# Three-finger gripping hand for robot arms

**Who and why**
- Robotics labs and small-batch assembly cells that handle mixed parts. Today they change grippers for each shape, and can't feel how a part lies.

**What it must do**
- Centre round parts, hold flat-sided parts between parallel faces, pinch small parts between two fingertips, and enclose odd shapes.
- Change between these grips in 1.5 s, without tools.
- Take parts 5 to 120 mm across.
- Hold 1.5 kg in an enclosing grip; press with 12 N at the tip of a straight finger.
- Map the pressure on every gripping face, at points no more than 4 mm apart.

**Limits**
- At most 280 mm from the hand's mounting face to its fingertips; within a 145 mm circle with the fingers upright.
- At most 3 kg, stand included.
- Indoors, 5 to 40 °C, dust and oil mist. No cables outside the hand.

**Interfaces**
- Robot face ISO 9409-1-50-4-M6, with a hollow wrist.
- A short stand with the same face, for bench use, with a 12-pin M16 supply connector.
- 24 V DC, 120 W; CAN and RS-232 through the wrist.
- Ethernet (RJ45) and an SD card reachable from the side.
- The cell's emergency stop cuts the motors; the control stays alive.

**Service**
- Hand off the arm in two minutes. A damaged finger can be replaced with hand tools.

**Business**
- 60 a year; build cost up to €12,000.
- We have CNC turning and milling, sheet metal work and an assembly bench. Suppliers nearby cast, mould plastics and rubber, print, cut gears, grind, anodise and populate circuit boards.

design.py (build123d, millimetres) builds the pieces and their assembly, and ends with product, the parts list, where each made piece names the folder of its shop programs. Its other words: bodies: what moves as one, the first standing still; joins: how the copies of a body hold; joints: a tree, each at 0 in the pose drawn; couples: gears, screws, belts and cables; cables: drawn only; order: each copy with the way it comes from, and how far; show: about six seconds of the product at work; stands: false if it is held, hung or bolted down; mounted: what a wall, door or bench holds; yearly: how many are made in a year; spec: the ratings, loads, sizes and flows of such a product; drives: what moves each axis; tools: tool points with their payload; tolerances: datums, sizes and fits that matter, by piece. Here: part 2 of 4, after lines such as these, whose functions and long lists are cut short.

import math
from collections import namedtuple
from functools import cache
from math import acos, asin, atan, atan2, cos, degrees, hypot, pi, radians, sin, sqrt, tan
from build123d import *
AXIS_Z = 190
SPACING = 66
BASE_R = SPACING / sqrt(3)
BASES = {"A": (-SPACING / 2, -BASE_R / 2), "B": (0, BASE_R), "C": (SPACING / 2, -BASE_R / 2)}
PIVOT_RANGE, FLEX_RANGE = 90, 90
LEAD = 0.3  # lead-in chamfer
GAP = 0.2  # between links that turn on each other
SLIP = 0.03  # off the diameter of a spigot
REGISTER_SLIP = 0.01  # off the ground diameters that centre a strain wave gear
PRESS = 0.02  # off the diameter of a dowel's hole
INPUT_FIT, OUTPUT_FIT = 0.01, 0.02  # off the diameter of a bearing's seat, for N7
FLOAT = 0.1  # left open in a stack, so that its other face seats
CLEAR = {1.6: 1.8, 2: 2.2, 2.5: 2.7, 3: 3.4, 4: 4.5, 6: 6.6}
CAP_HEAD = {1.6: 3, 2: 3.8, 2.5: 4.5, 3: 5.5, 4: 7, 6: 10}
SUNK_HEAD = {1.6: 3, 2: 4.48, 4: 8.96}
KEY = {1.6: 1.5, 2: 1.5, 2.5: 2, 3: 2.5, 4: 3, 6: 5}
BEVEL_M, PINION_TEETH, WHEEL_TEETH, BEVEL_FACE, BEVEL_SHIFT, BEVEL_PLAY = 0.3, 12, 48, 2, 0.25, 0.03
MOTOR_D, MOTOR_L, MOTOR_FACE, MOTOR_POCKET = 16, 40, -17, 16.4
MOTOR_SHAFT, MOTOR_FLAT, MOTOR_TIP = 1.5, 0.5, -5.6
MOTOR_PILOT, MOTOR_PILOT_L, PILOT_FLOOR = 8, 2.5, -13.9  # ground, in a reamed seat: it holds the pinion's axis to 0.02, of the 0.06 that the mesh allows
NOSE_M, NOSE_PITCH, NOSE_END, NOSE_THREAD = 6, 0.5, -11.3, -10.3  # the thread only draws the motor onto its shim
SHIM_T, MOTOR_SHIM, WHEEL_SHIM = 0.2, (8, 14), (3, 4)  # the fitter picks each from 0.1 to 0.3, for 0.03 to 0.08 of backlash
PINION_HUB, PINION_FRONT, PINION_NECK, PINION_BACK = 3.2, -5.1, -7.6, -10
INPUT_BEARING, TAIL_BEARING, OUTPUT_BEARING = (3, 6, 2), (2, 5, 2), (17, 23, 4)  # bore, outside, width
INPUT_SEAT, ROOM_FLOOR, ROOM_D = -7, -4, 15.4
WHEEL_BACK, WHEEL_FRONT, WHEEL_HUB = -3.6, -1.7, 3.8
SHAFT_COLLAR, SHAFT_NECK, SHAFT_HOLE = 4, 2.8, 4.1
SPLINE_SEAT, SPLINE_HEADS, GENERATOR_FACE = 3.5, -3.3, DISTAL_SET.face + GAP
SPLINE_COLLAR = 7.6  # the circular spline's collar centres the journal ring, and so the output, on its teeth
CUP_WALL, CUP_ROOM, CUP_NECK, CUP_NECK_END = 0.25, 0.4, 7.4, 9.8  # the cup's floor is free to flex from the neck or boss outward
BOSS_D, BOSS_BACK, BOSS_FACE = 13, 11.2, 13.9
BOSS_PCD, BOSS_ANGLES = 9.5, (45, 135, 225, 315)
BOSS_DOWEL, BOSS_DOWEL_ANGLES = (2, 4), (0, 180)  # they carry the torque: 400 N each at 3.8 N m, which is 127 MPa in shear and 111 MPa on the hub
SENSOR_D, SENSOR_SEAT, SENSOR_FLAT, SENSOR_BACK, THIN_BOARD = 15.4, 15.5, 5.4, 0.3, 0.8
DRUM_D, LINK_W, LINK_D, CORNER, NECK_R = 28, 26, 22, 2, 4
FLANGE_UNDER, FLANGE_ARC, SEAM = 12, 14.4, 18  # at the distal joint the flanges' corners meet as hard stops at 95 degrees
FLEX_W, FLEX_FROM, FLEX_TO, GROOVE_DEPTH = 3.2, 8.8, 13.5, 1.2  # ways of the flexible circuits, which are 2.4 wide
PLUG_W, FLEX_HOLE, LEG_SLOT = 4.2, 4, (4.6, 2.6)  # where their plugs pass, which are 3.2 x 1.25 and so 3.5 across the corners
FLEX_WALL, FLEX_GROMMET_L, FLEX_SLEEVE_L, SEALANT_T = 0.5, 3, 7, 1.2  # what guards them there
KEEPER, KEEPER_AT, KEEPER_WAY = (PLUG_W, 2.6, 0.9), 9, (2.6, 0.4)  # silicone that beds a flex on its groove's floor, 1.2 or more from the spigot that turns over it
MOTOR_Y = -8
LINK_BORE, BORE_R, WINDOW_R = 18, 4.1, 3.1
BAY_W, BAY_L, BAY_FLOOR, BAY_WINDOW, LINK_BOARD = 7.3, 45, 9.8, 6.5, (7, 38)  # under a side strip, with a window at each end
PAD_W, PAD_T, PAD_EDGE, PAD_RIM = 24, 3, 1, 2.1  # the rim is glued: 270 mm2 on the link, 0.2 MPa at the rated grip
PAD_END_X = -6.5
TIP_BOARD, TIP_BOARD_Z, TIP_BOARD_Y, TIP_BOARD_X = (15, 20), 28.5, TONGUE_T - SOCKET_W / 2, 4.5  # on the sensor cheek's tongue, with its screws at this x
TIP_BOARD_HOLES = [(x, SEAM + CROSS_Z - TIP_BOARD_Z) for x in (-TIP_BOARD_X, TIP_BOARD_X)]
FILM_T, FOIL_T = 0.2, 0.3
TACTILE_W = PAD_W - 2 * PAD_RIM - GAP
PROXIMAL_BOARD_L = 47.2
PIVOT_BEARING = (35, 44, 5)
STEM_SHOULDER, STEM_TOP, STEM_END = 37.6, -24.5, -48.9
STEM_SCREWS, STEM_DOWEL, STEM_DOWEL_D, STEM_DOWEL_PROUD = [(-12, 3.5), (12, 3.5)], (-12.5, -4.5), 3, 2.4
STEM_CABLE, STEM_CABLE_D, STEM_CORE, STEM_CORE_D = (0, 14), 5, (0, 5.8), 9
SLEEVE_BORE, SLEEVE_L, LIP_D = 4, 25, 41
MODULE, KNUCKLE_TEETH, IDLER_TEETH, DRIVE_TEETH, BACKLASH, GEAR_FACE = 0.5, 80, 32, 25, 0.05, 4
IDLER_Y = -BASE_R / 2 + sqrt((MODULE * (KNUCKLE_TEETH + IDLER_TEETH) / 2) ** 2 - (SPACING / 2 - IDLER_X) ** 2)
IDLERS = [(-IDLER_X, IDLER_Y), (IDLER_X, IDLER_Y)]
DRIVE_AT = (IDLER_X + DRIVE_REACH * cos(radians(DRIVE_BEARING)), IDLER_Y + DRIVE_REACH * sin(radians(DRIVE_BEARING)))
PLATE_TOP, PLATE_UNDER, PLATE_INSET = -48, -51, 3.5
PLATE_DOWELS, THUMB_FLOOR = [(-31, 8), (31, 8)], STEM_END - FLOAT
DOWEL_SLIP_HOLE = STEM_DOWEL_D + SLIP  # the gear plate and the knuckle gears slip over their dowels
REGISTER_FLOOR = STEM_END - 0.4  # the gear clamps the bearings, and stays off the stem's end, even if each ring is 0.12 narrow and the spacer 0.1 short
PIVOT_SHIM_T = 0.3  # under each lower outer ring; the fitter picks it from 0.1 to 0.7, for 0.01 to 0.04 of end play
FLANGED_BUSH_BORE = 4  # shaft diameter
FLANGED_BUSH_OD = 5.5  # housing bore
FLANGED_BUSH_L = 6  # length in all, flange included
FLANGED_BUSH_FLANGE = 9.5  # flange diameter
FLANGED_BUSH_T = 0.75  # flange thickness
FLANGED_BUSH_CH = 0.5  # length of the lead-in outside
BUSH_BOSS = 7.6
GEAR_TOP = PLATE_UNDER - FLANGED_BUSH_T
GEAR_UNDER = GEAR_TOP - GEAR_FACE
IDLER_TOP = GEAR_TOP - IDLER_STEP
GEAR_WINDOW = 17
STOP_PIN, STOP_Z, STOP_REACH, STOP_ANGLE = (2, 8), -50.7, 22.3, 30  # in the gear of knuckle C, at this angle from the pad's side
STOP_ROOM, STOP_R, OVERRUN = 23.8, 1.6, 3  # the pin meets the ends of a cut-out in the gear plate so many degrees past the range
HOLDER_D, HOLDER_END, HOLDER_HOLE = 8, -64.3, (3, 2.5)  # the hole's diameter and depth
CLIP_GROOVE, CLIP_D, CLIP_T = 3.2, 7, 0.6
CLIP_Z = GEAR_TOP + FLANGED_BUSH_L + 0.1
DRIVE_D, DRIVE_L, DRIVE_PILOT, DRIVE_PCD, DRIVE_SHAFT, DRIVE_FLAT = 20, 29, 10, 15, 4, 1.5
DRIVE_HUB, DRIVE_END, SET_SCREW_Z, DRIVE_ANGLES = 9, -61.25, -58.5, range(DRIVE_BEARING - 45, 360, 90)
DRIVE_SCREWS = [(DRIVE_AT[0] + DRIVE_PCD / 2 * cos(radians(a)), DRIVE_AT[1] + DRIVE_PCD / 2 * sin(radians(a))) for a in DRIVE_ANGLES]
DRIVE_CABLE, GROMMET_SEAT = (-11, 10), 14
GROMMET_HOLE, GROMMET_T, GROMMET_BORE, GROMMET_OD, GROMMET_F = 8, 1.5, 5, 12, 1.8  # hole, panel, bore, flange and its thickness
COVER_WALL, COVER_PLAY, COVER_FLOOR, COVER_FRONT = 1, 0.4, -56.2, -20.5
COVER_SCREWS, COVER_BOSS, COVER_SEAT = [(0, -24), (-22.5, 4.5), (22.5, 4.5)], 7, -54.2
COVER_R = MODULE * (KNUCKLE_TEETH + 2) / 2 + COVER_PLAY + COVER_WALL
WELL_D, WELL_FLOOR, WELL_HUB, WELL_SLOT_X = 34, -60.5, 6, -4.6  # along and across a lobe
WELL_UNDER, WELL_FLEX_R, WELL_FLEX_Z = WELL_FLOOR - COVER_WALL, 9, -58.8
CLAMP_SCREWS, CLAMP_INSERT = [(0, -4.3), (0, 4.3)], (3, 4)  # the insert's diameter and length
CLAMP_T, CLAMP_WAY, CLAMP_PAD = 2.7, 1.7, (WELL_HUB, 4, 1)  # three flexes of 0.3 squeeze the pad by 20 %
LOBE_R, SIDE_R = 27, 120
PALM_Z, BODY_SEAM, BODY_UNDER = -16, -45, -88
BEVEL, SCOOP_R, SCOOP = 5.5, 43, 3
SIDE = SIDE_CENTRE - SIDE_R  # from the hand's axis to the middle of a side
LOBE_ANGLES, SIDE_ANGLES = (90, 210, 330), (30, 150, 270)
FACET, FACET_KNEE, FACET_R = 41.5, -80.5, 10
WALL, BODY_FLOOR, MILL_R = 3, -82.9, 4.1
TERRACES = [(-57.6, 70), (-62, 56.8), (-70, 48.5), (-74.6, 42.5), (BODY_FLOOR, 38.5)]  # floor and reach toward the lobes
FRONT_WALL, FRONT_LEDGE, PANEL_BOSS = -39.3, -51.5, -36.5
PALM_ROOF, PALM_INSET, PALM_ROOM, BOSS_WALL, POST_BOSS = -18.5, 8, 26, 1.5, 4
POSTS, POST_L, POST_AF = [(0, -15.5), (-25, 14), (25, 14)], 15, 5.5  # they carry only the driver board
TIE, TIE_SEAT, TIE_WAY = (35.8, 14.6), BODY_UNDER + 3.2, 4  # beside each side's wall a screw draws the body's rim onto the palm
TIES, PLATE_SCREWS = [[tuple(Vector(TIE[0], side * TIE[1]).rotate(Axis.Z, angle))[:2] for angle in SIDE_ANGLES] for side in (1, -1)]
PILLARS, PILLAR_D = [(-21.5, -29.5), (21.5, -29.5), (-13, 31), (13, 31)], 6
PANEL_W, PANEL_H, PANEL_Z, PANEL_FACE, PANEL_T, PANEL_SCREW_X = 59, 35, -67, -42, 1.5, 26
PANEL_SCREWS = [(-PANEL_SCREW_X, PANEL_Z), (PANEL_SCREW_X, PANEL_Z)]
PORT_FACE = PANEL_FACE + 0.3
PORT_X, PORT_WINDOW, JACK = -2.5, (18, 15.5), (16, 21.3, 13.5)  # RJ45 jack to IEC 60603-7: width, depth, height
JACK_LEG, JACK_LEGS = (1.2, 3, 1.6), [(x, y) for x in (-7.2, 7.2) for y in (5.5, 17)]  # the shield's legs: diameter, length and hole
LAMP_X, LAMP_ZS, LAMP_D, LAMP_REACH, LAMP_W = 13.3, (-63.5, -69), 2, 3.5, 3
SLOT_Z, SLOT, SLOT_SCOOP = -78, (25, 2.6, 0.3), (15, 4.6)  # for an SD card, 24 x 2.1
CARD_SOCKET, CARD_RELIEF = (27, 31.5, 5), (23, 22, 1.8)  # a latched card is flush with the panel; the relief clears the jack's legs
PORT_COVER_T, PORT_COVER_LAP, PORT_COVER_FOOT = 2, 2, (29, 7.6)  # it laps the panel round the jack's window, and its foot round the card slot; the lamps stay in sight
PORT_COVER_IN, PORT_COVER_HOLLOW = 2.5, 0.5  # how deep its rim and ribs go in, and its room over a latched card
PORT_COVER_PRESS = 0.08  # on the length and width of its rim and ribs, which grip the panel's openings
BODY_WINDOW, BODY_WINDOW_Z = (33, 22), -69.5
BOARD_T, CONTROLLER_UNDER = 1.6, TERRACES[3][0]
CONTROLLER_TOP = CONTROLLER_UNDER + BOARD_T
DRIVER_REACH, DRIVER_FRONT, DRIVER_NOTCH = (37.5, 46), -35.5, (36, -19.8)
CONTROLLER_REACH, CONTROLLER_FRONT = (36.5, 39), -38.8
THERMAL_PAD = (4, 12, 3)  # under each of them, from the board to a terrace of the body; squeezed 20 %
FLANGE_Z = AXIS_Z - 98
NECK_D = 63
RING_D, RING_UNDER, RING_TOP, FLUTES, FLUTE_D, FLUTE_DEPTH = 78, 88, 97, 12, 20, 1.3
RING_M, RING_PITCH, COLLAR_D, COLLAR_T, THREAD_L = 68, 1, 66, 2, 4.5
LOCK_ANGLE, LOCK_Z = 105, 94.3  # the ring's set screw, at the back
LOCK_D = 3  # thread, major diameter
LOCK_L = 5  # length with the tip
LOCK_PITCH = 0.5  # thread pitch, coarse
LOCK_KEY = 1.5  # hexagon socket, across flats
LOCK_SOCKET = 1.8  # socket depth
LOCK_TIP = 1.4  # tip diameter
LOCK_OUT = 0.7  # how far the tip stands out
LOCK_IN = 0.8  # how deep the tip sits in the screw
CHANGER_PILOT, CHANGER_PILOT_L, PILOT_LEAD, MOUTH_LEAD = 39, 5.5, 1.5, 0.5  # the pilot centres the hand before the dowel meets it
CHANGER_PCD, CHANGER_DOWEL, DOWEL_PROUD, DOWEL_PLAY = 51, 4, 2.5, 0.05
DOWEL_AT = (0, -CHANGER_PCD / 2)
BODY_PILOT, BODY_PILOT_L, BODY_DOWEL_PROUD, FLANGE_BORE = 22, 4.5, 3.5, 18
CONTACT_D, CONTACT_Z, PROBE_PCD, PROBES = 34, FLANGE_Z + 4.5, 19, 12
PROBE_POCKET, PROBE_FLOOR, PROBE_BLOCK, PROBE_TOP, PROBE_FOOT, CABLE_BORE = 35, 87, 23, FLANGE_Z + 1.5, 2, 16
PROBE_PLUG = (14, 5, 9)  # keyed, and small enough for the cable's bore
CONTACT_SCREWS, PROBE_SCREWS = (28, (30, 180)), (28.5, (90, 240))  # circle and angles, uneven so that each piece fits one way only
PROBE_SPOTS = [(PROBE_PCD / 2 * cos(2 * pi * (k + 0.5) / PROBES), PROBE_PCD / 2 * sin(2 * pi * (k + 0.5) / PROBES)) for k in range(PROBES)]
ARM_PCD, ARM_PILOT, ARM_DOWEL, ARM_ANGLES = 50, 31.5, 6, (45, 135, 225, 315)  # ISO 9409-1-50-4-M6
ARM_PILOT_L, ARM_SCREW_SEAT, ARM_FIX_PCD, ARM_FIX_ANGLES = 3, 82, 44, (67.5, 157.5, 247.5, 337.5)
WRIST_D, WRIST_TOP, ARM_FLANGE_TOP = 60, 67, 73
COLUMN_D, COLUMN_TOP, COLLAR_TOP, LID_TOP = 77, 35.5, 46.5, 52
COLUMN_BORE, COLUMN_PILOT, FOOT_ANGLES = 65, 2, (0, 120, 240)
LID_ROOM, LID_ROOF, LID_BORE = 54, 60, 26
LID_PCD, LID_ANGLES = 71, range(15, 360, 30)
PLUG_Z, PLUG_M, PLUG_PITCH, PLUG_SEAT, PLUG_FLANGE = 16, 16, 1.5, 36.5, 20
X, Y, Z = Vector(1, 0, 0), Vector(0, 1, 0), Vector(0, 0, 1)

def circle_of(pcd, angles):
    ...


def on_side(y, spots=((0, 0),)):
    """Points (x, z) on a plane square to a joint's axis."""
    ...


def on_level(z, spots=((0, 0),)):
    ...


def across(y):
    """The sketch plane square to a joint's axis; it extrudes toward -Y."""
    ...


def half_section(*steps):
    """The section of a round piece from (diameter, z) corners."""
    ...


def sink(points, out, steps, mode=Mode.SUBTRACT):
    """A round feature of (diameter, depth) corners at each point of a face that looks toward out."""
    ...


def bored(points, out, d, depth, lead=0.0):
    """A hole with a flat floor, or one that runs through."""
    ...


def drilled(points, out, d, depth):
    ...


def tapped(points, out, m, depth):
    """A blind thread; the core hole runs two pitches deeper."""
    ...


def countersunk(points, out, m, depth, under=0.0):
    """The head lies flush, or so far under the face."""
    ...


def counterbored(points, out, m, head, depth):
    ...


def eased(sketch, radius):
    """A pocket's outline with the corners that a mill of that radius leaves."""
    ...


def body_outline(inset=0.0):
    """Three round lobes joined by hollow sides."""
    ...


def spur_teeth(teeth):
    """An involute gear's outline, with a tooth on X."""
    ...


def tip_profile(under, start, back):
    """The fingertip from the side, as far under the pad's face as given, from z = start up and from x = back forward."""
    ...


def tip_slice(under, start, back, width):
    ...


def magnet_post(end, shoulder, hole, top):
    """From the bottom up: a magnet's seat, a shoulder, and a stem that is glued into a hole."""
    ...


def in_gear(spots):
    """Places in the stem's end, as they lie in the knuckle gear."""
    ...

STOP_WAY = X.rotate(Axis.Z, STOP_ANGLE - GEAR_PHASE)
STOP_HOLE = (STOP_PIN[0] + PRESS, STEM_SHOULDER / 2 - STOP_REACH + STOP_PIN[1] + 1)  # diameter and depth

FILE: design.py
def make_knuckle_gear():
    with BuildPart() as gear:
        extrude(Plane.XY.offset(GEAR_UNDER) * spur_teeth(KNUCKLE_TEETH), amount=GEAR_FACE)
        sink(on_level(PLATE_TOP), Z, [(STEM_SHOULDER, 0), (STEM_SHOULDER, PLATE_TOP - GEAR_TOP)], Mode.ADD)
        bored(on_level(PLATE_TOP), Z, PIVOT_BEARING[0] + SLIP, PLATE_TOP - REGISTER_FLOOR, GAP)
        through = PLATE_TOP - GEAR_UNDER
        for spot, d in (((0, MOTOR_Y), GEAR_WINDOW), (STEM_CORE, STEM_CORE_D), (STEM_CABLE, STEM_CABLE_D), (STEM_DOWEL, DOWEL_SLIP_HOLE)):
            bored(on_level(GEAR_UNDER, in_gear([spot])), -Z, d, through)
        counterbored(on_level(GEAR_UNDER, in_gear(STEM_SCREWS)), -Z, 3, 3.25, through)
        drilled([STOP_WAY * STEM_SHOULDER / 2 + Z * STOP_Z], STOP_WAY, *STOP_HOLE)
    return gear.part


def make_idler():
    shaft, top = FLANGED_BUSH_BORE - SLIP, CLIP_Z + CLIP_T + 1.2
    with BuildPart() as idler:
        revolve(half_section(
            (0, IDLER_TOP), (FLANGED_BUSH_FLANGE, IDLER_TOP), (FLANGED_BUSH_FLANGE, GEAR_TOP), (shaft, GEAR_TOP), (shaft, CLIP_Z - 0.05), (CLIP_GROOVE, CLIP_Z - 0.05),
            (CLIP_GROOVE, CLIP_Z + CLIP_T), (shaft, CLIP_Z + CLIP_T), (shaft, top - LEAD), (shaft - 2 * LEAD, top), (0, top)), Axis.Z)
        extrude(Plane.XY.offset(GEAR_UNDER) * spur_teeth(IDLER_TEETH), amount=IDLER_TOP - GEAR_UNDER)
        bored(on_level(GEAR_UNDER), -Z, *HOLDER_HOLE)
    return idler.part


def make_magnet_holder():
    """It carries the pivot's magnet under the first idler, well away from the steel."""
    return magnet_post(HOLDER_END, GEAR_UNDER, HOLDER_HOLE[0], GEAR_UNDER + HOLDER_HOLE[1] - GAP)


def make_pivot_pinion():
    with BuildPart() as pinion:
        extrude(Plane.XY.offset(GEAR_UNDER) * spur_teeth(DRIVE_TEETH), amount=GEAR_FACE)
        sink(on_level(DRIVE_END), -Z, [(DRIVE_HUB - 2 * LEAD, 0), (DRIVE_HUB, LEAD), (DRIVE_HUB, GEAR_UNDER - DRIVE_END)], Mode.ADD)
        bored(on_level(GEAR_TOP), Z, DRIVE_SHAFT, GEAR_TOP - DRIVE_END, LEAD)
        bored([(DRIVE_HUB / 2, 0, SET_SCREW_Z)], X, 3, DRIVE_HUB / 2)
    return pinion.part


def at_thumb(spots):
    """Places in the stem's end, as they lie in the hand under the thumb."""
    return [(y, BASE_R - x) for x, y in spots]


def stop_room():
    """What the stop pin sweeps, about the knuckle's axis."""
    first, last = 90 + STOP_ANGLE - OVERRUN, 90 + STOP_ANGLE + PIVOT_RANGE + OVERRUN
    with BuildSketch() as room:
        Circle(STOP_ROOM)
        for angle in (first - 90, last + 90):
            with Locations(Rot(0, 0, angle) * Pos(STOP_PIN[0] / 2, 0)):
                Rectangle(SPACING, SPACING, align=(Align.MIN, Align.CENTER), mode=Mode.SUBTRACT)
    return eased(room.sketch, STOP_R)


def make_gear_plate():
    thick, boss_top = PLATE_TOP - PLATE_UNDER, GEAR_TOP + FLANGED_BUSH_L
    with BuildPart() as plate:
        extrude(Plane.XY.offset(PLATE_UNDER) * body_outline(PLATE_INSET), amount=thick, dir=Z)
        sink(on_level(boss_top, IDLERS), Z, [(BUSH_BOSS, 0), (BUSH_BOSS, boss_top - PLATE_TOP)], Mode.ADD)
        bored(on_level(PLATE_UNDER, IDLERS), -Z, FLANGED_BUSH_OD, FLANGED_BUSH_L, LEAD)
        bored(on_level(PLATE_TOP, [BASES["A"], BASES["C"]]), Z, LIP_D, thick)
        bored(on_level(PLATE_TOP, [BASES["A"], BASES["C"]]), Z, PIVOT_BEARING[1] + GAP, PIVOT_SHIM_T)
        extrude(Pos(*BASES["C"], PLATE_UNDER) * stop_room(), amount=thick, dir=Z, mode=Mode.SUBTRACT)
        bored(on_level(PLATE_TOP, [BASES["B"]]), Z, PIVOT_BEARING[0] + 0.2, PLATE_TOP - THUMB_FLOOR)
        for spots, d in (([(0, MOTOR_Y)], GEAR_WINDOW), ([STEM_CABLE], STEM_CABLE_D), ([STEM_DOWEL], DOWEL_SLIP_HOLE), (STEM_SCREWS, CLEAR[3])):
            bored(on_level(PLATE_TOP, at_thumb(spots)), Z, d, thick)
        bored(on_level(PLATE_TOP, POSTS + PLATE_SCREWS + TIES), Z, CLEAR[3], thick)
        bored(on_level(PLATE_TOP, [DRIVE_AT]), Z, DRIVE_PILOT, thick, LEAD)
        countersunk(on_level(PLATE_UNDER, DRIVE_SCREWS), -Z, 2, thick)
        bored(on_level(PLATE_TOP, PLATE_DOWELS), Z, DOWEL_SLIP_HOLE, thick)
        bored(on_level(PLATE_TOP, [DRIVE_CABLE]), Z, GROMMET_HOLE, thick)
        bored(on_level(PLATE_TOP, [DRIVE_CABLE]), Z, GROMMET_SEAT, thick - GROMMET_T)
        bored(on_level(PLATE_TOP, COVER_SCREWS), Z, 2.5, thick)
    return plate.part


def gear_case(beyond):
    """The outline round the five gears, so far beyond their teeth and their play."""
    with BuildSketch() as case:
        for centres, teeth in (([BASES["A"], BASES["C"]], KNUCKLE_TEETH), (IDLERS, IDLER_TEETH), ([DRIVE_AT], DRIVE_TEETH)):
            with Locations(*centres):
                Circle(MODULE * (teeth + 2) / 2 + COVER_PLAY + beyond)
        with Locations((0, IDLER_Y)):  # the first post stands inside
            Rectangle(SPACING, IDLER_Y - COVER_FRONT + beyond, align=(Align.CENTER, Align.MAX))
    return case.sketch


def clamp_outline():
    """Of a flex clamp, and of the hub over it that takes its screws."""
    with BuildSketch() as outline:
        SlotCenterPoint((0, 0), CLAMP_SCREWS[1], WELL_HUB)
    return outline.sketch


WELLS = [Pos(*BASES[f]) * Rot(0, 0, angle) for f, angle in zip("AC", LOBE_ANGLES[1:])]


def make_gear_cover():
    under, cup, cup_floor = COVER_FLOOR - COVER_WALL, DRIVE_HUB + 4 * COVER_PLAY, DRIVE_END - COVER_PLAY
    with BuildPart() as cover:
        with BuildSketch(Plane.XY.offset(under)):
            add(gear_case(COVER_WALL))
            for x, y in COVER_SCREWS:  # bosses that run into the wall
                SlotCenterPoint((x, y + math.copysign(2, IDLER_Y - y)), (x, y), COVER_BOSS)
        extrude(amount=PLATE_UNDER - under)
        for centres, d, floor in (([BASES["A"], BASES["C"]], WELL_D, WELL_FLOOR), ([DRIVE_AT], cup, cup_floor)):
            sink(on_level(under, centres), Z, [(d + 2 * COVER_WALL, 0), (d + 2 * COVER_WALL, under - floor + COVER_WALL)], Mode.ADD)
            bored(on_level(COVER_FLOOR, centres), Z, d, COVER_FLOOR - floor)
        extrude(Plane.XY.offset(COVER_FLOOR) * gear_case(0), amount=PLATE_UNDER - COVER_FLOOR, dir=Z, mode=Mode.SUBTRACT)
        with BuildSketch() as sweep:  # the stop pin passes over the wall
            add(stop_room())
            offset(amount=COVER_PLAY)
        extrude(Pos(*BASES["C"], STOP_Z - STOP_PIN[0] / 2 - COVER_PLAY) * sweep.sketch, amount=STOP_PIN[0], dir=Z, mode=Mode.SUBTRACT)
        for well in WELLS:
            floor = Plane(well * Pos(0, 0, WELL_UNDER))
            extrude(floor * clamp_outline(), amount=CLAMP_INSERT[1], dir=Z)
            bored([floor.from_local_coords(at) for at in on_level(0, CLAMP_SCREWS)], -Z, *CLAMP_INSERT)
            with BuildSketch(floor):
                with Locations((WELL_SLOT_X, 0)):
                    SlotOverall(*LEG_SLOT, rotation=90)
            extrude(amount=COVER_WALL, mode=Mode.SUBTRACT)
        bored(on_level(under, IDLERS[:1]), -Z, HOLDER_D + 2 * COVER_PLAY, COVER_WALL)
        bored(on_level(under, POSTS[:1]), -Z, POST_AF / cos(radians(30)) + 2 * COVER_PLAY, COVER_WALL)
        counterbored(on_level(under, COVER_SCREWS), -Z, 2.5, COVER_SEAT - under, PLATE_UNDER - under)
    return cover.part


def make_flex_clamp():
    """A bridge with a pad, which holds three flexes under their well; beyond it they lie still."""
    with BuildPart() as clamp:
        extrude(clamp_outline(), amount=CLAMP_T, dir=-Z)
        Box(2 * WELL_HUB, PLUG_W, 2 * CLAMP_WAY, mode=Mode.SUBTRACT)
        countersunk(on_level(-CLAMP_T, CLAMP_SCREWS), -Z, 2, CLAMP_T)
    return clamp.part


# ================================================================ body
def palm_room(front):
    """The pocket for the pivot motor between the three bores, or the one in front of it."""
    with BuildSketch() as room:
        add(body_outline(PALM_INSET))
        with Locations(BASES["A"], BASES["C"]):
            Circle(PIVOT_BEARING[1] / 2 + BOSS_WALL, mode=Mode.SUBTRACT)
        with Locations(BASES["B"]):
            Circle(LIP_D / 2 + BOSS_WALL, mode=Mode.SUBTRACT)
        with Locations(*TIES, *PLATE_SCREWS):
            Circle(POST_BOSS, mode=Mode.SUBTRACT)
        with Locations(POSTS[0]):
            Circle(POST_BOSS, mode=Mode.SUBTRACT)
            Rectangle(SPACING, SPACING, align=(Align.CENTER, Align.MAX if front else Align.MIN), mode=Mode.INTERSECT)
        if not front:
            for post in map(Vector, POSTS[1:]):  # bosses that run out to the walls
                SlotCenterPoint(post + post.normalized() * LOBE_R, post, 2 * POST_BOSS, mode=Mode.SUBTRACT)
            Circle(PALM_ROOM, mode=Mode.INTERSECT)
    return eased(room.sketch, MILL_R)


def make_palm():
    bore = PIVOT_BEARING[1] - OUTPUT_FIT
    with BuildPart() as palm:
        extrude(Plane.XY.offset(BODY_SEAM) * body_outline(), amount=PALM_Z - BODY_SEAM, dir=Z)
        chamfer(palm.edges().group_by(Axis.Z)[-1], BEVEL)
        rim = 2 * (SCOOP_R + BEVEL)
        sink(on_level(PALM_Z, circle_of(2 * (SIDE + SCOOP_R - SCOOP), SIDE_ANGLES)), Z, [(rim, 0), (rim - 4 * BEVEL, 2 * BEVEL)])
        extrude(Plane.XY.offset(PLATE_TOP) * body_outline(WALL + 0.05), amount=BODY_SEAM - PLATE_TOP, dir=Z)
        chamfer(palm.edges().group_by(Axis.Z)[0], LEAD)
        for front in (False, True):
            extrude(Plane.XY.offset(PLATE_TOP) * palm_room(front), amount=PALM_ROOF - PLATE_TOP, dir=Z, mode=Mode.SUBTRACT)
        bored(on_level(PALM_Z, BASES.values()), Z, LIP_D, PALM_Z - STEM_TOP, LEAD)
        bored(on_level(PLATE_TOP, [BASES["A"], BASES["C"]]), -Z, bore, STEM_TOP - PLATE_TOP, LEAD)
        bored(on_level(STEM_TOP, [BASES["B"]]), Z, PIVOT_BEARING[0] + SLIP, STEM_TOP - PLATE_TOP, LEAD)
        tapped(on_level(PLATE_TOP, POSTS), -Z, 3, 5)
        tapped(on_level(PLATE_TOP, PLATE_SCREWS + TIES), -Z, 3, 9.5)
        drilled(on_level(PLATE_TOP, PLATE_DOWELS), -Z, STEM_DOWEL_D - PRESS, 6.5)
    return palm.part


def facet_profile():
    """What is cut away under a lobe, seen along the facet."""
    far = BASE_R + 2 * LOBE_R
    with BuildSketch(Plane.XZ) as profile:
        Polygon((FACET, BODY_UNDER), (far, BODY_UNDER), (far, FACET_KNEE + far - FACET), (FACET, FACET_KNEE), align=None)
        fillet(profile.vertices().group_by(Axis.X)[0].sort_by(Axis.Y)[-1], FACET_R)
    return profile.sketch


def body_room(floor, reach):
    """The body's inside just above one terrace."""
    with BuildSketch() as room:
        add(body_outline(WALL))
        RegularPolygon(reach, 3, major_radius=False, rotation=30, mode=Mode.INTERSECT)
        with Locations((0, FRONT_WALL)):  # the wall behind the panel
            Rectangle(2 * (PANEL_SCREW_X if floor == TERRACES[0][0] else SPACING), LOBE_R, align=(Align.CENTER, Align.MAX), mode=Mode.SUBTRACT)
        if floor == TERRACES[0][0]:
            with Locations(BASES["A"], BASES["C"]):  # round the gear cover
                Circle(COVER_R + LEAD)
        if floor < TERRACES[1][0]:
            with Locations((-PANEL_SCREW_X - 7, PANEL_BOSS - 5), (PANEL_SCREW_X + 7, PANEL_BOSS - 5)):
                RectangleRounded(20, 10, 2, mode=Mode.SUBTRACT)
        if floor < CONTROLLER_UNDER:
            for x, y in PILLARS:
                with Locations((x, y + (5 if y > 0 else -5))):
                    SlotCenterToCenter(10, PILLAR_D, rotation=90, mode=Mode.SUBTRACT)
    return eased(room.sketch, MILL_R)


def make_body():
    with BuildPart() as body:
        extrude(Plane.XY.offset(BODY_UNDER) * body_outline(), amount=BODY_SEAM - BODY_UNDER, dir=Z)
        for angle in LOBE_ANGLES:
            extrude(facet_profile().rotate(Axis.Z, angle), amount=SPACING / 2, both=True, mode=Mode.SUBTRACT)
        extrude(Plane.XY.offset(FRONT_LEDGE) * body_outline(WALL), amount=BODY_SEAM - FRONT_LEDGE, dir=Z, mode=Mode.SUBTRACT)
        for above, (floor, reach) in zip([FRONT_LEDGE] + [z for z, _ in TERRACES], TERRACES):
            extrude(Plane.XY.offset(floor) * body_room(floor, reach), amount=above - floor, dir=Z, mode=Mode.SUBTRACT)
        with BuildSketch(across(PANEL_FACE + PANEL_T)):
            with Locations((0, PANEL_Z)):
                Ellipse(PANEL_W / 2, PANEL_H / 2)
        extrude(amount=10, mode=Mode.SUBTRACT)
        with BuildSketch(across(PANEL_BOSS)):  # the window runs on through the round corner beside the pillar
            with Locations((PORT_X, BODY_WINDOW_Z)):
                RectangleRounded(*BODY_WINDOW, WINDOW_R)
        extrude(amount=PANEL_BOSS - PANEL_FACE, mode=Mode.SUBTRACT)
        bored(on_side(PANEL_FACE, PANEL_SCREWS), -Y, 2, PANEL_BOSS - PANEL_FACE)
        floor = BODY_FLOOR - BODY_UNDER
        bored(on_level(BODY_UNDER), -Z, BODY_PILOT, floor, LEAD)
        bored(on_level(BODY_UNDER, circle_of(CHANGER_PCD, LOBE_ANGLES)), -Z, 4, floor)
        bored(on_level(BODY_UNDER, [DOWEL_AT]), -Z, CHANGER_DOWEL - PRESS, floor, LEAD)
        counterbored(on_level(BODY_UNDER, TIES), -Z, 3, TIE_SEAT - BODY_UNDER, floor)
        tapped(on_level(CONTROLLER_UNDER, PILLARS), Z, 2.5, 5.2)
    return body.part


def make_panel():
    with BuildPart() as panel:
        with BuildSketch(across(PANEL_FACE + PANEL_T)):
            with Locations((0, PANEL_Z)):
                Ellipse(PANEL_W / 2 - 0.15, PANEL_H / 2 - 0.15)
            with Locations((PORT_X, CONTROLLER_TOP + JACK[2] / 2)):
                RectangleRounded(*PORT_WINDOW, 1.1, mode=Mode.SUBTRACT)
            with Locations((PORT_X, SLOT_Z)):
                RectangleRounded(*SLOT, mode=Mode.SUBTRACT)
                SlotOverall(*SLOT_SCOOP, mode=Mode.SUBTRACT)
            with Locations(*[(PORT_X + x, z) for x in (-LAMP_X, LAMP_X) for z in LAMP_ZS]):
                Circle(LAMP_D / 2 + 0.15, mode=Mode.SUBTRACT)
        extrude(amount=PANEL_T)
        countersunk(on_side(PANEL_FACE, PANEL_SCREWS), -Y, 2, PANEL_T)
    return panel.part


def make_port_cover():
    """Its rim fills the gap between jack and panel, and two ribs stand in the card slot's scoop, above and below a card."""
    jack_z = CONTROLLER_TOP + JACK[2] / 2
    with BuildPart() as cover:
        with BuildSketch(across(PANEL_FACE)):
            with Locations((PORT_X, jack_z)):
                RectangleRounded(PORT_WINDOW[0] + 2 * PORT_COVER_LAP, PORT_WINDOW[1] + 2 * PORT_COVER_LAP, 2)
            with Locations((PORT_X, SLOT_Z)):
                SlotOverall(*PORT_COVER_FOOT)
        extrude(amount=PORT_COVER_T)
        with BuildSketch(across(PANEL_FACE)):
            with Locations((PORT_X, jack_z)):
                RectangleRounded(*[size + PORT_COVER_PRESS for size in PORT_WINDOW], 1.1 + PORT_COVER_PRESS / 2)
                Rectangle(JACK[0], JACK[2], mode=Mode.SUBTRACT)
            with Locations((PORT_X, SLOT_Z)):
                SlotOverall(*[size + PORT_COVER_PRESS for size in SLOT_SCOOP])
                Rectangle(*SLOT[:2], mode=Mode.SUBTRACT)
        extrude(amount=-PORT_COVER_IN)
        with Locations((PORT_X, PANEL_FACE, SLOT_Z)):
            Box(SLOT[0], 2 * PORT_COVER_HOLLOW, SLOT[1], mode=Mode.SUBTRACT)
    return cover.part


# ================================================================ changer and stand
def make_hand_flange():
    top, thread_top, board = AXIS_Z + BODY_UNDER, FLANGE_Z + THREAD_L, CONTACT_Z + BOARD_T
    pilot = BODY_PILOT - SLIP
    with BuildPart() as flange:
        revolve(half_section(
            (CHANGER_PILOT + 2 * MOUTH_LEAD, FLANGE_Z), (RING_M - 1.4, FLANGE_Z), (RING_M, FLANGE_Z + 0.7), (RING_M, thread_top), (NECK_D, thread_top), (NECK_D, top), (pilot, top),
            (pilot, top + BODY_PILOT_L - LEAD), (pilot - 2 * LEAD, top + BODY_PILOT_L), (FLANGE_BORE, top + BODY_PILOT_L), (FLANGE_BORE, board),
            (CHANGER_PILOT, board), (CHANGER_PILOT, FLANGE_Z + MOUTH_LEAD)), Axis.Z)
        countersunk(on_level(FLANGE_Z, circle_of(CHANGER_PCD, LOBE_ANGLES)), -Z, 4, top - FLANGE_Z, GAP)  # the changer's dowel rides over these heads to its hole
        bored(on_level(FLANGE_Z, [DOWEL_AT]), -Z, CHANGER_DOWEL + DOWEL_PLAY, top - FLANGE_Z, MOUTH_LEAD)  # the body's dowel enters it from above
        bored(on_level(board, circle_of(*CONTACT_SCREWS)), -Z, 2, top - board)
    return flange.part


def make_coupling_ring():
    lip, bore = FLANGE_Z - COLLAR_T, NECK_D + 0.3
    with BuildPart() as ring:
        revolve(half_section(
            (bore, RING_UNDER), (RING_D - 1, RING_UNDER), (RING_D, RING_UNDER + 0.5), (RING_D, RING_TOP - 0.5), (RING_D - 1, RING_TOP),
            (RING_M + 0.6, RING_TOP), (RING_M, RING_TOP - LEAD), (RING_M, FLANGE_Z - 0.2), (RING_M + 0.4, FLANGE_Z - 0.2), (RING_M + 0.4, lip), (bore, lip)), Axis.Z)
        with PolarLocations(RING_D / 2 + FLUTE_D / 2 - FLUTE_DEPTH, FLUTES):
            Cylinder(FLUTE_D / 2, 2 * RING_TOP + 2, mode=Mode.SUBTRACT)
        bored(on_level(LOCK_Z, circle_of(RING_D, [LOCK_ANGLE])), X.rotate(Axis.Z, LOCK_ANGLE), LOCK_D, LOCK_L + 1)
    return ring.part


def make_changer_head():
    pilot, spigot = ARM_PILOT - SLIP, CHANGER_PILOT - SLIP
    under, top, collar = ARM_FLANGE_TOP - ARM_PILOT_L, FLANGE_Z + CHANGER_PILOT_L, FLANGE_Z - COLLAR_T
    with BuildPart() as head:
        revolve(half_section(
            (CABLE_BORE, under), (pilot - 2 * LEAD, under), (pilot, under + LEAD), (pilot, ARM_FLANGE_TOP), (NECK_D - 1, ARM_FLANGE_TOP), (NECK_D, ARM_FLANGE_TOP + 0.5),
            (NECK_D, collar), (COLLAR_D, collar), (COLLAR_D, FLANGE_Z), (spigot, FLANGE_Z), (spigot, top - PILOT_LEAD), (spigot - 2 * PILOT_LEAD, top),
            (PROBE_POCKET, top), (PROBE_POCKET, PROBE_FLOOR), (CABLE_BORE, PROBE_FLOOR)), Axis.Z)
        counterbored(on_level(FLANGE_Z, circle_of(ARM_PCD, ARM_ANGLES)), Z, 6, FLANGE_Z - ARM_SCREW_SEAT, FLANGE_Z - ARM_FLANGE_TOP)
        bored(on_level(FLANGE_Z, circle_of(ARM_PCD, [0])), Z, ARM_DOWEL, FLANGE_Z - ARM_FLANGE_TOP)
        drilled(on_level(FLANGE_Z, [DOWEL_AT]), Z, CHANGER_DOWEL - PRESS, 8.5)
        tapped(on_level(PROBE_FLOOR, circle_of(*PROBE_SCREWS)), Z, 2, 4.8)
    return head.part

def make_arm_flange():
    thick = ARM_FLANGE_TOP - WRIST_TOP
    with BuildPart() as flange:
        revolve(half_section(
            (ARM_PILOT, WRIST_TOP), (WRIST_D - 2 * LEAD, WRIST_TOP), (WRIST_D, WRIST_TOP + LEAD), (WRIST_D, ARM_FLANGE_TOP - LEAD), (WRIST_D - 2 * LEAD, ARM_FLANGE_TOP),
            (ARM_PILOT + 2 * LEAD, ARM_FLANGE_TOP), (ARM_PILOT, ARM_FLANGE_TOP - LEAD)), Axis.Z)
        bored(on_level(ARM_FLANGE_TOP, circle_of(ARM_PCD, ARM_ANGLES)), Z, 6, thick)
        bored(on_level(ARM_FLANGE_TOP, circle_of(ARM_PCD, [0])), Z, ARM_DOWEL - PRESS, thick)
        countersunk(on_level(ARM_FLANGE_TOP, circle_of(ARM_FIX_PCD, ARM_FIX_ANGLES)), Z, 4, thick)
    return flange.part


def make_column_lid():
    pilot, spigot, under, top = COLUMN_BORE - 2 * SLIP, ARM_PILOT - SLIP, COLLAR_TOP - COLUMN_PILOT, WRIST_TOP + COLUMN_PILOT
    with BuildPart() as lid:
        revolve(half_section(
            (LID_ROOM, under), (pilot - 2 * LEAD, under), (pilot, under + LEAD), (pilot, COLLAR_TOP), (COLUMN_D - 2 * LEAD, COLLAR_TOP), (COLUMN_D, COLLAR_TOP + LEAD),
            (COLUMN_D, LID_TOP - LEAD), (COLUMN_D - 2 * LEAD, LID_TOP), (WRIST_D, LID_TOP), (WRIST_D, WRIST_TOP), (spigot, WRIST_TOP), (spigot, top - LEAD), (spigot - 2 * LEAD, top),
            (LID_BORE, top), (LID_BORE, LID_ROOF), (LID_ROOM, LID_ROOF)), Axis.Z)
        bored(on_level(LID_TOP, circle_of(LID_PCD, LID_ANGLES)), Z, CLEAR[3], LID_TOP - COLLAR_TOP)
        bored(on_level(WRIST_TOP, circle_of(ARM_FIX_PCD, ARM_FIX_ANGLES)), Z, 4, WRIST_TOP - LID_ROOF)
        drilled(on_level(WRIST_TOP, circle_of(ARM_PCD, ARM_ANGLES)), Z, CLEAR[6], 2)  # room for the tips of the changer's screws
    return lid.part


def make_column_collar():
    with BuildPart() as collar:
        revolve(half_section(
            (COLUMN_BORE, COLUMN_TOP), (COLUMN_D - 2 * LEAD, COLUMN_TOP), (COLUMN_D, COLUMN_TOP + LEAD), (COLUMN_D, COLLAR_TOP),
            (COLUMN_BORE + 2 * LEAD, COLLAR_TOP), (COLUMN_BORE, COLLAR_TOP - LEAD)), Axis.Z)
        bored(on_level(COLLAR_TOP, circle_of(LID_PCD, LID_ANGLES)), Z, CLEAR[3], COLLAR_TOP - COLUMN_TOP)
    return collar.part


def make_column():
    with BuildPart() as column:
        revolve(half_section((COLUMN_BORE, 0), (COLUMN_D - 1, 0), (COLUMN_D, 0.5), (COLUMN_D, COLUMN_TOP), (COLUMN_BORE, COLUMN_TOP)), Axis.Z)
        tapped(on_level(COLUMN_TOP, circle_of(LID_PCD, LID_ANGLES)), Z, 3, 9.3)
        tapped(on_level(0, circle_of(LID_PCD, FOOT_ANGLES)), -Z, 3, 8)  # for the bench or the arm's last link
        bored([(0, PLUG_SEAT, PLUG_Z)], -Y, PLUG_FLANGE + 2, COLUMN_D / 2 - PLUG_SEAT)
        bored([(0, PLUG_SEAT, PLUG_Z)], Y, PLUG_M, PLUG_SEAT / 2)
    return column.part


# ================================================================ circuit boards, bare
def make_angle_board():
    with BuildPart() as board:
        with BuildSketch():
            Circle(SENSOR_D / 2)
            with Locations((0, SENSOR_FLAT)):  # the flexible circuits pass this flat
                Rectangle(SENSOR_D, SENSOR_D, align=(Align.CENTER, Align.MIN), mode=Mode.SUBTRACT)
        extrude(amount=THIN_BOARD)
    return board.part


def thin_board(size, holes=()):
    with BuildPart() as board:
        with BuildSketch():
            RectangleRounded(*size, 0.5)
            for hole in holes:
                with Locations(hole):
                    Circle(CLEAR[1.6] / 2, mode=Mode.SUBTRACT)
        extrude(amount=THIN_BOARD)
    return board.part


def make_proximal_tactile_board():
    """Electrodes only: it lies on the link's wall, and no part is soldered where the grip bears."""
    return thin_board((TACTILE_W, PROXIMAL_BOARD_L))


def make_link_board():
    return thin_board(LINK_BOARD)


def make_distal_tactile_board():
    return thin_board(TIP_BOARD, TIP_BOARD_HOLES)


def tie_notches():
    """Where the body's screws pass a board's edge."""
    with BuildSketch() as notches:
        with PolarLocations(0, 3, start_angle=SIDE_ANGLES[0]):
            with Locations((TIE[0] + TIE_WAY, TIE[1])):
                SlotCenterToCenter(2 * TIE_WAY, TIE_WAY)
    return notches.sketch


def board_outline(sides, lobes, front):
    with BuildSketch() as outline:
        RegularPolygon(lobes, 3, major_radius=False, rotation=30)
        add([Face.make_rect(4 * lobes, 2 * lobes).moved(Rot(0, 0, a - 90) * Pos(0, sides + lobes)) for a in SIDE_ANGLES[:2]], mode=Mode.SUBTRACT)
        with Locations((0, front)):
            Rectangle(4 * lobes, 2 * lobes, align=(Align.CENTER, Align.MAX), mode=Mode.SUBTRACT)
    return outline.sketch


def make_driver_board():
    with BuildPart() as board:
        with BuildSketch() as outline:
            add(board_outline(*DRIVER_REACH, DRIVER_FRONT))
            with Locations((PORT_X, DRIVER_NOTCH[1])):  # the jack and the lamps stand in this notch
                Rectangle(DRIVER_NOTCH[0], SPACING, align=(Align.CENTER, Align.MAX), mode=Mode.SUBTRACT)
            fillet(outline.vertices(), 3)
            add(tie_notches(), mode=Mode.SUBTRACT)
            with Locations(*POSTS):
                Circle(1.6, mode=Mode.SUBTRACT)
        extrude(amount=BOARD_T)
    return board.part


def make_controller_board():
    with BuildPart() as board:
        with BuildSketch() as outline:
            add(board_outline(*CONTROLLER_REACH, CONTROLLER_FRONT))
            fillet(outline.vertices(), 8)
            add(tie_notches(), mode=Mode.SUBTRACT)
            with Locations(*PILLARS):
                Circle(1.35, mode=Mode.SUBTRACT)
            with Locations(*[(PORT_X + x, PORT_FACE + y) for x, y in JACK_LEGS]):
                Circle(JACK_LEG[2] / 2, mode=Mode.SUBTRACT)
        extrude(amount=BOARD_T)
    return board.part


def make_contact_board():
    with BuildPart() as board:
        with BuildSketch():
            Circle(CONTACT_D / 2)
            with Locations(*circle_of(*CONTACT_SCREWS)):
                Circle(1.1, mode=Mode.SUBTRACT)
        extrude(amount=BOARD_T)
    return board.part


# ================================================================ bought units
def round_piece(*steps):
    with BuildPart() as piece:
        revolve(half_section(*steps), Axis.Z)
    return piece.part


def tube(bore, outside, z0, z1):
    return round_piece((bore, z0), (outside, z0), (outside, z1), (bore, z1))


def make_motor_stator():
    back, pilot, step, bore = MOTOR_FACE - MOTOR_L, MOTOR_PILOT - REGISTER_SLIP, MOTOR_FACE + MOTOR_PILOT_L, MOTOR_SHAFT + 0.1
    return round_piece((0, back), (MOTOR_D - 1, back), (MOTOR_D, back + 0.5), (MOTOR_D, MOTOR_FACE), (pilot, MOTOR_FACE), (pilot, step), (NOSE_M, step), (NOSE_M, NOSE_END), (bore, NOSE_END),
                       (bore, MOTOR_FACE - 4), (7, MOTOR_FACE - 4), (7, back + 8), (bore, back + 8), (bore, back + 3), (0, back + 3))


def make_motor_rotor():
    back = MOTOR_FACE - MOTOR_L
    with BuildPart() as rotor:
        revolve(half_section(
            (0, back + 3.2), (MOTOR_SHAFT, back + 3.2), (MOTOR_SHAFT, back + 8.1), (6.4, back + 8.1), (6.4, MOTOR_FACE - 4.1), (MOTOR_SHAFT, MOTOR_FACE - 4.1), (MOTOR_SHAFT, MOTOR_TIP), (0, MOTOR_TIP)), Axis.Z)
        with Locations((MOTOR_FLAT, 0, PINION_BACK)):
            Box(MOTOR_SHAFT, MOTOR_SHAFT, MOTOR_D, align=(Align.MIN, Align.CENTER, Align.MIN), mode=Mode.SUBTRACT)
    return rotor.part


def bevel_gear(teeth, mate, shift, front, back, hub, hub_end, bore, phase):
    """A straight bevel gear below its apex at the origin, with a gap centred on the angle phase."""
    cone, pitch_r, angle = atan(teeth / mate), BEVEL_M * teeth / 2, radians(20)
    inner = 1 - BEVEL_FACE * sin(cone) / pitch_r
    virtual = pitch_r / cos(cone)  # the teeth's outline is that of a spur gear on the back cone
    heel = lambda h: (pitch_r + h * cos(cone), -pitch_r / tan(cone) + h * sin(cone))
    tip, root = (1 + shift) * BEVEL_M, (shift - 1.25) * BEVEL_M
    thick = BEVEL_M * (pi / 2 + 2 * shift * tan(angle)) - BEVEL_PLAY

    def gap_corner(h, side):
        a = acos(min(virtual * cos(angle) / (virtual + h), 1))
        turn = side * (pi / teeth - (thick / (2 * virtual) + tan(angle) - angle - tan(a) + a) / cos(cone))
        r, z = heel(h)
        return Vector(r * cos(turn), r * sin(turn), z)

    heights = [root, -0.1 * BEVEL_M, tip / 2, tip + 0.04]
    corners = [*[gap_corner(h, -1) for h in heights], gap_corner(tip + 0.4, 0), *[gap_corner(h, 1) for h in heights[::-1]]]
    ray = Vector(sin(cone), 0, -cos(cone))
    ends = [Wire.make_polygon([p * (reach * pitch_r / sin(cone) / p.dot(ray)) for p in corners]) for reach in (inner - 0.08, 1.08)]
    gap = Solid.make_loft(ends, ruled=True)
    (tip_r, tip_z), (root_r, root_z) = heel(tip), heel(root - 0.1)
    with BuildPart() as gear:
        revolve(half_section((bore, front), (2 * root_r * inner, front), (2 * tip_r * inner, tip_z * inner), (2 * tip_r, tip_z), (2 * root_r, root_z), (2 * root_r, back), (hub, back), (hub, hub_end), (bore, hub_end)), Axis.Z)
        add([gap.rotate(Axis.Z, phase + 360 * k / teeth) for k in range(teeth)], mode=Mode.SUBTRACT)
    return gear.part


def make_bevel_wheel():
    return bevel_gear(WHEEL_TEETH, PINION_TEETH, -BEVEL_SHIFT, WHEEL_FRONT, WHEEL_BACK, WHEEL_HUB, INPUT_SEAT + INPUT_BEARING[2] + SHIM_T, INPUT_BEARING[0], 90)


def make_bevel_pinion():
    play = 0.02
    with BuildPart() as pinion:
        add(bevel_gear(PINION_TEETH, WHEEL_TEETH, BEVEL_SHIFT, PINION_FRONT, PINION_NECK, PINION_HUB, PINION_BACK, MOTOR_SHAFT + play, 180 / PINION_TEETH))
        with Locations((MOTOR_FLAT + play / 2, 0, PINION_BACK)):  # the bore has the shaft's flat
            Box(MOTOR_FLAT, MOTOR_SHAFT, MOTOR_TIP - PINION_BACK, align=(Align.MIN, Align.CENTER, Align.MIN))
    return pinion.part


def make_shim(size):
    return tube(size[0] + 2 * SLIP, size[1], 0, SHIM_T)


def make_circular_spline(wave):
    bore, outside = wave.cup + GAP, wave.spline - REGISTER_SLIP
    with BuildPart() as spline:
        revolve(half_section(
            (bore, SPLINE_SEAT), (outside, SPLINE_SEAT), (outside, SPLINE_COLLAR - FLOAT), (outside - 2 * FLOAT, SPLINE_COLLAR), (wave.rim + 2 * GAP, SPLINE_COLLAR),
            (wave.rim, SPLINE_COLLAR - GAP), (wave.rim, wave.face), (bore, wave.face)), Axis.Z)
        bored(on_level(wave.face, circle_of(wave.pcd, wave.angles)), Z, CLEAR[1.6], wave.face)
    return spline.part


def make_flexspline(wave):
    inside, floor, boss, thick = wave.cup - 2 * CUP_WALL, wave.cup_end - CUP_WALL, BOSS_D - REGISTER_SLIP, BOSS_FACE - BOSS_BACK
    with BuildPart() as cup:
        revolve(half_section((inside, SPLINE_SEAT + FLOAT), (wave.cup, SPLINE_SEAT + FLOAT), (wave.cup, wave.cup_end), (0, wave.cup_end), (0, floor), (inside, floor)), Axis.Z)
        sink(on_level(BOSS_FACE), Z, [(boss, 0), (boss, thick), (CUP_NECK, thick), (CUP_NECK, BOSS_FACE - CUP_NECK_END)], Mode.ADD)
        bored(on_level(BOSS_FACE), Z, TAIL_BEARING[1], TAIL_BEARING[2])
        bored(on_level(BOSS_FACE), Z, SHAFT_HOLE, BOSS_FACE - CUP_NECK_END)
        bored(on_level(BOSS_FACE, circle_of(BOSS_PCD, BOSS_ANGLES)), Z, 2, thick)
        bored(on_level(BOSS_FACE, circle_of(BOSS_PCD, BOSS_DOWEL_ANGLES)), Z, BOSS_DOWEL[0] - PRESS, thick)
    return cup.part


def make_wave_generator(wave):
    """Its bore has a lead-in for the press fit."""
    bore, outside, top = INPUT_BEARING[0], wave.cup - 2 * CUP_WALL - 0.1, wave.face + GAP
    return round_piece((bore + 2 * GAP, SPLINE_SEAT), (outside, SPLINE_SEAT), (outside, top), (bore, top), (bore, SPLINE_SEAT + GAP))


def bearing_ring(size, outer):
    """The outer ring with its balls and seals, or the inner ring."""
    bore, outside, width = size
    race = bore + (outside - bore) * 0.27
    if not outer:
        return tube(bore, race, 0, width)
    rim = outside - (outside - bore) * 0.27
    return round_piece((race + 0.06, 0.15), (rim, 0.15), (rim, 0), (outside, 0), (outside, width), (rim, width), (rim, width - 0.15), (race + 0.06, width - 0.15))


def make_pivot_motor():
    with BuildPart() as case:
        pilot, bore = DRIVE_PILOT - SLIP, DRIVE_SHAFT + 0.06
        revolve(half_section((0, DRIVE_L), (DRIVE_D, DRIVE_L), (DRIVE_D, 0), (pilot, 0), (pilot, -2), (bore, -2), (bore, 6), (0, 6)), Axis.Z)
        bored(on_level(0, circle_of(DRIVE_PCD, DRIVE_ANGLES)), -Z, 2, 4)
    return case.part


def make_pivot_motor_shaft():
    with BuildPart() as shaft:
        add(tube(0, DRIVE_SHAFT - 0.01, DRIVE_END - PLATE_TOP, 5.9))
        with Locations((DRIVE_FLAT, 0, GEAR_TOP - PLATE_TOP)):
            Box(DRIVE_SHAFT, DRIVE_SHAFT, DRIVE_L, align=(Align.MIN, Align.CENTER, Align.MAX), mode=Mode.SUBTRACT)
    return shaft.part


def tip_layer(over, thick):
    """A layer round the fingertip, so far over the metal."""
    with BuildPart() as layer:
        add(tip_slice(PAD_T - over - thick, SEAM + PAD_RIM + GAP, PAD_END_X + PAD_RIM + GAP, TACTILE_W))
        extrude(tip_profile(PAD_T - over, 0, -LINK_D), amount=LINK_W, both=True, mode=Mode.SUBTRACT)
    return layer.part


def make_tactile_foil():
    return tip_layer(0, FOIL_T)


def make_distal_film():
    return tip_layer(FOIL_T, FILM_T)


def make_proximal_film():
    with BuildPart() as film:
        Box(TACTILE_W, PROXIMAL_BOARD_L, FILM_T, align=(Align.CENTER, Align.CENTER, Align.MIN))
    return film.part


def make_slot_seal():
    """The sealant that closes a flex slot beside its bearing."""
    with BuildPart() as seal:
        with BuildSketch():
            with Locations((0, (FLEX_FROM + FLEX_TO) / 2)):
                SlotOverall(FLEX_TO - FLEX_FROM, PLUG_W, rotation=90)
            Circle(OUTPUT_BEARING[1] / 2, mode=Mode.SUBTRACT)
        extrude(amount=SEALANT_T)
    return seal.part


def make_flex_keeper():
    with BuildPart() as keeper:
        Box(*KEEPER, align=(Align.CENTER, Align.CENTER, Align.MIN))
        Box(KEEPER_WAY[0], PLUG_W, 2 * KEEPER_WAY[1], mode=Mode.SUBTRACT)
    return keeper.part


def make_clamp_pad():
    with BuildPart() as pad:
        Box(*CLAMP_PAD, align=(Align.CENTER, Align.CENTER, Align.MAX))
    return pad.part


def make_thermal_pad():
    with BuildPart() as pad:
        Box(*THERMAL_PAD, align=(Align.CENTER, Align.CENTER, Align.MIN))
    return pad.part


def make_flex_grommet():
    return tube(FLEX_HOLE - 2 * FLEX_WALL, FLEX_HOLE - SLIP, 0, FLEX_GROMMET_L)


def make_flex_sleeve():
    """The same tube, as it lies in the slot of a cheek's leg."""
    with BuildPart() as sleeve:
        with BuildSketch():
            SlotOverall(*[size - SLIP for size in LEG_SLOT])
            SlotOverall(*[size - 2 * FLEX_WALL for size in LEG_SLOT], mode=Mode.SUBTRACT)
        extrude(amount=FLEX_SLEEVE_L)
    return sleeve.part


def make_grommet():
    with BuildPart() as grommet:
        with Locations((0, 0, GROMMET_F / 2), (0, 0, -GROMMET_T - GROMMET_F / 2)):
            Cylinder(GROMMET_OD / 2, GROMMET_F)
        fillet(grommet.edges(), 0.4 * GROMMET_F)
        with Locations((0, 0, -GROMMET_T / 2)):
            Cylinder(GROMMET_HOLE / 2, GROMMET_T)
        bored(on_level(GROMMET_F), Z, GROMMET_BORE, GROMMET_T + 2 * GROMMET_F)
    return grommet.part


def make_jack():
    with BuildPart() as jack:
        Box(*JACK, align=(Align.CENTER, Align.MIN, Align.MIN))
        with BuildSketch(Plane.XZ):
            with Locations((0, 7.9)):
                Rectangle(11.9, 7)
            with Locations((0, 3.6)):
                Rectangle(6.3, 1.7)
            with Locations((0, 2.1)):
                Rectangle(4.1, 1.5)
        extrude(amount=-13, mode=Mode.SUBTRACT)
        sink(on_level(0, JACK_LEGS), Z, [(JACK_LEG[0], 0), JACK_LEG[:2]], Mode.ADD)
    return jack.part


def make_jack_insert():
    with BuildPart() as insert:
        with Locations((0, 1, 7.9)):
            Box(11.9, 12, 7, align=(Align.CENTER, Align.MIN, Align.CENTER))
        with Locations((0, 1, 7.7)):
            Box(11.7, 11, 6.6, align=(Align.CENTER, Align.MIN, Align.CENTER), mode=Mode.SUBTRACT)
    return insert.part


def make_lamps():
    with BuildPart() as lamps:
        with Locations((0, LAMP_REACH, 0)):
            Box(LAMP_W, 5, LAMP_ZS[0] - CONTROLLER_TOP + 2, align=(Align.CENTER, Align.MIN, Align.MIN))
        sink(on_side(0, [(0, z - CONTROLLER_TOP) for z in LAMP_ZS]), -Y, [(LAMP_D - 0.6, 0), (LAMP_D, 0.3), (LAMP_D, LAMP_REACH)], Mode.ADD)
    return lamps.part


def make_card_socket():
    with BuildPart() as card_socket:
        Box(*CARD_SOCKET, align=(Align.CENTER, Align.MIN, Align.MAX))
        Box(*CARD_RELIEF, align=(Align.CENTER, Align.MIN, Align.MAX), mode=Mode.SUBTRACT)
        with Locations((0, 0, SLOT_Z - CONTROLLER_UNDER)):
            Box(24.2, CARD_SOCKET[1] - 1, 2.2, align=(Align.CENTER, Align.MIN, Align.CENTER), mode=Mode.SUBTRACT)
    return card_socket.part


def make_probe_block():
    foot = PROBE_FLOOR + PROBE_FOOT
    with BuildPart() as block:
        revolve(half_section((0, PROBE_FLOOR), (PROBE_POCKET - GAP, PROBE_FLOOR), (PROBE_POCKET - GAP, foot), (PROBE_BLOCK, foot), (PROBE_BLOCK, PROBE_TOP), (0, PROBE_TOP)), Axis.Z)
        sink(on_level(CONTACT_Z, PROBE_SPOTS), Z, [(0.6, 0), (1.2, 0.3), (1.2, 1.2), (2, 1.2), (2, CONTACT_Z - PROBE_TOP)], Mode.ADD)
        with Locations((0, 0, PROBE_FLOOR)):  # its header, with the column's lead plugged in
            Box(*PROBE_PLUG, align=(Align.CENTER, Align.CENTER, Align.MAX))
        bored(on_level(PROBE_FLOOR, circle_of(*PROBE_SCREWS)), -Z, CLEAR[2], PROBE_FOOT)
    return block.part


def make_supply_socket():
    with BuildPart() as supply:
        revolve(half_section((0, -10), (PLUG_M, -10), (PLUG_M, 0), (PLUG_FLANGE, 0), (PLUG_FLANGE, 3.5), (PLUG_FLANGE - 1, 4), (12, 4), (12, -5), (8.4, -5), (8.4, 3.5), (0, 3.5)), Axis.Z)
        bored(on_level(3.5, circle_of(6, range(0, 360, 360 // PROBES))), Z, 1, 6)
    return supply.part


def make_standoff():
    with BuildPart() as standoff:
        with BuildSketch():
            RegularPolygon(POST_AF / 2, 6, major_radius=False, rotation=30)
        extrude(amount=POST_L)
        sink(on_level(0), Z, [(3, 0), (3, 6)], Mode.ADD)
        bored(on_level(POST_L), Z, 3, 6)
    return standoff.part


def make_flanged_bush_bush():
    with BuildPart() as bush:
        with Locations((0, 0, FLANGED_BUSH_T - FLANGED_BUSH_L)):
            Cylinder(FLANGED_BUSH_OD / 2, FLANGED_BUSH_L, align=(Align.CENTER, Align.CENTER, Align.MIN))
        chamfer(bush.edges().filter_by(GeomType.CIRCLE).sort_by(Axis.Z)[0], FLANGED_BUSH_CH, FLANGED_BUSH_CH * math.tan(math.radians(30)), reference=bush.faces().filter_by(GeomType.CYLINDER)[0])
        Cylinder(FLANGED_BUSH_FLANGE / 2, FLANGED_BUSH_T, align=(Align.CENTER, Align.CENTER, Align.MIN))
        Cylinder(FLANGED_BUSH_BORE / 2, 3 * FLANGED_BUSH_L, mode=Mode.SUBTRACT)
        rims = bush.edges().filter_by(GeomType.CIRCLE)
        chamfer(rims.group_by(Axis.Z)[-1].sort_by(SortBy.RADIUS)[0], 0.3 * FLANGED_BUSH_T)
        fillet(rims.group_by(Axis.Z)[-1].sort_by(SortBy.RADIUS)[-1], 0.2 * FLANGED_BUSH_T)
    return bush.part


def make_clip():
    with BuildPart() as clip:
        with BuildSketch():
            Circle(CLIP_D / 2)
            Circle(CLIP_GROOVE / 2, mode=Mode.SUBTRACT)
            Rectangle(CLIP_D, 0.85 * CLIP_GROOVE, align=(Align.MIN, Align.CENTER), mode=Mode.SUBTRACT)
        extrude(amount=CLIP_T)
    return clip.part


def o_ring(bore, cord):
    with BuildPart() as ring:
        Torus((bore + cord) / 2, cord / 2)
    return ring.part


def pin(d, length, edge):
    return round_piece((0, 0), (d - 2 * edge, 0), (d, edge), (d, length - edge), (d - 2 * edge, length), (0, length))


def screw(steps, key, top, depth):
    with BuildPart() as piece:
        revolve(half_section(*steps), Axis.Z)
        with BuildSketch(Plane.XY.offset(top)):
            RegularPolygon(key / 2, 6, major_radius=False)
        extrude(amount=-depth, mode=Mode.SUBTRACT)
    return piece.part


def shank(m, length):
    return [(m, 0.12 * m - length), (0.76 * m, -length), (0, -length)]


@cache
def cap_screw(m, length):
    return screw([(0, m), (CAP_HEAD[m] - 0.16 * m, m), (CAP_HEAD[m], 0.9 * m), (CAP_HEAD[m], 0), (m, 0), *shank(m, length)], KEY[m], m, 0.55 * m)


@cache
def sunk_screw(m, length):
    return screw([(0, 0), (SUNK_HEAD[m], 0), (m, (m - SUNK_HEAD[m]) / 2), *shank(m, length)], 0.62 * m, 0, 0.44 * m)


def button_screw(m, length):
    return screw([(0, 0.55 * m), (0.78 * m, 0.55 * m), (1.35 * m, 0.42 * m), (1.73 * m, 0.22 * m), (1.9 * m, 0.08 * m), (1.9 * m, 0), (m, 0), *shank(m, length)], 0.66 * m, 0.55 * m, 0.33 * m)


def set_screw(m, length):
    return screw([(0, 0), (m, 0), *shank(m, length)], 0.45 * m, 0, 0.39 * length)


def make_lock_screw():
    up = (Align.CENTER, Align.CENTER, Align.MIN)
    with BuildPart() as screw:
        with Locations((0, 0, LOCK_OUT)):
            Cylinder(LOCK_D / 2, LOCK_L - LOCK_OUT, align=up)
        chamfer(screw.edges().filter_by(GeomType.CIRCLE), 0.6 * LOCK_PITCH)
        with Locations((0, 0, LOCK_OUT)):
            Cylinder(LOCK_TIP / 2, LOCK_IN, align=up, mode=Mode.SUBTRACT)
        with BuildSketch(Plane.XY.offset(LOCK_L)):
            RegularPolygon(LOCK_KEY / 2, 6, major_radius=False)
        extrude(amount=-LOCK_SOCKET, mode=Mode.SUBTRACT)
    return screw.part
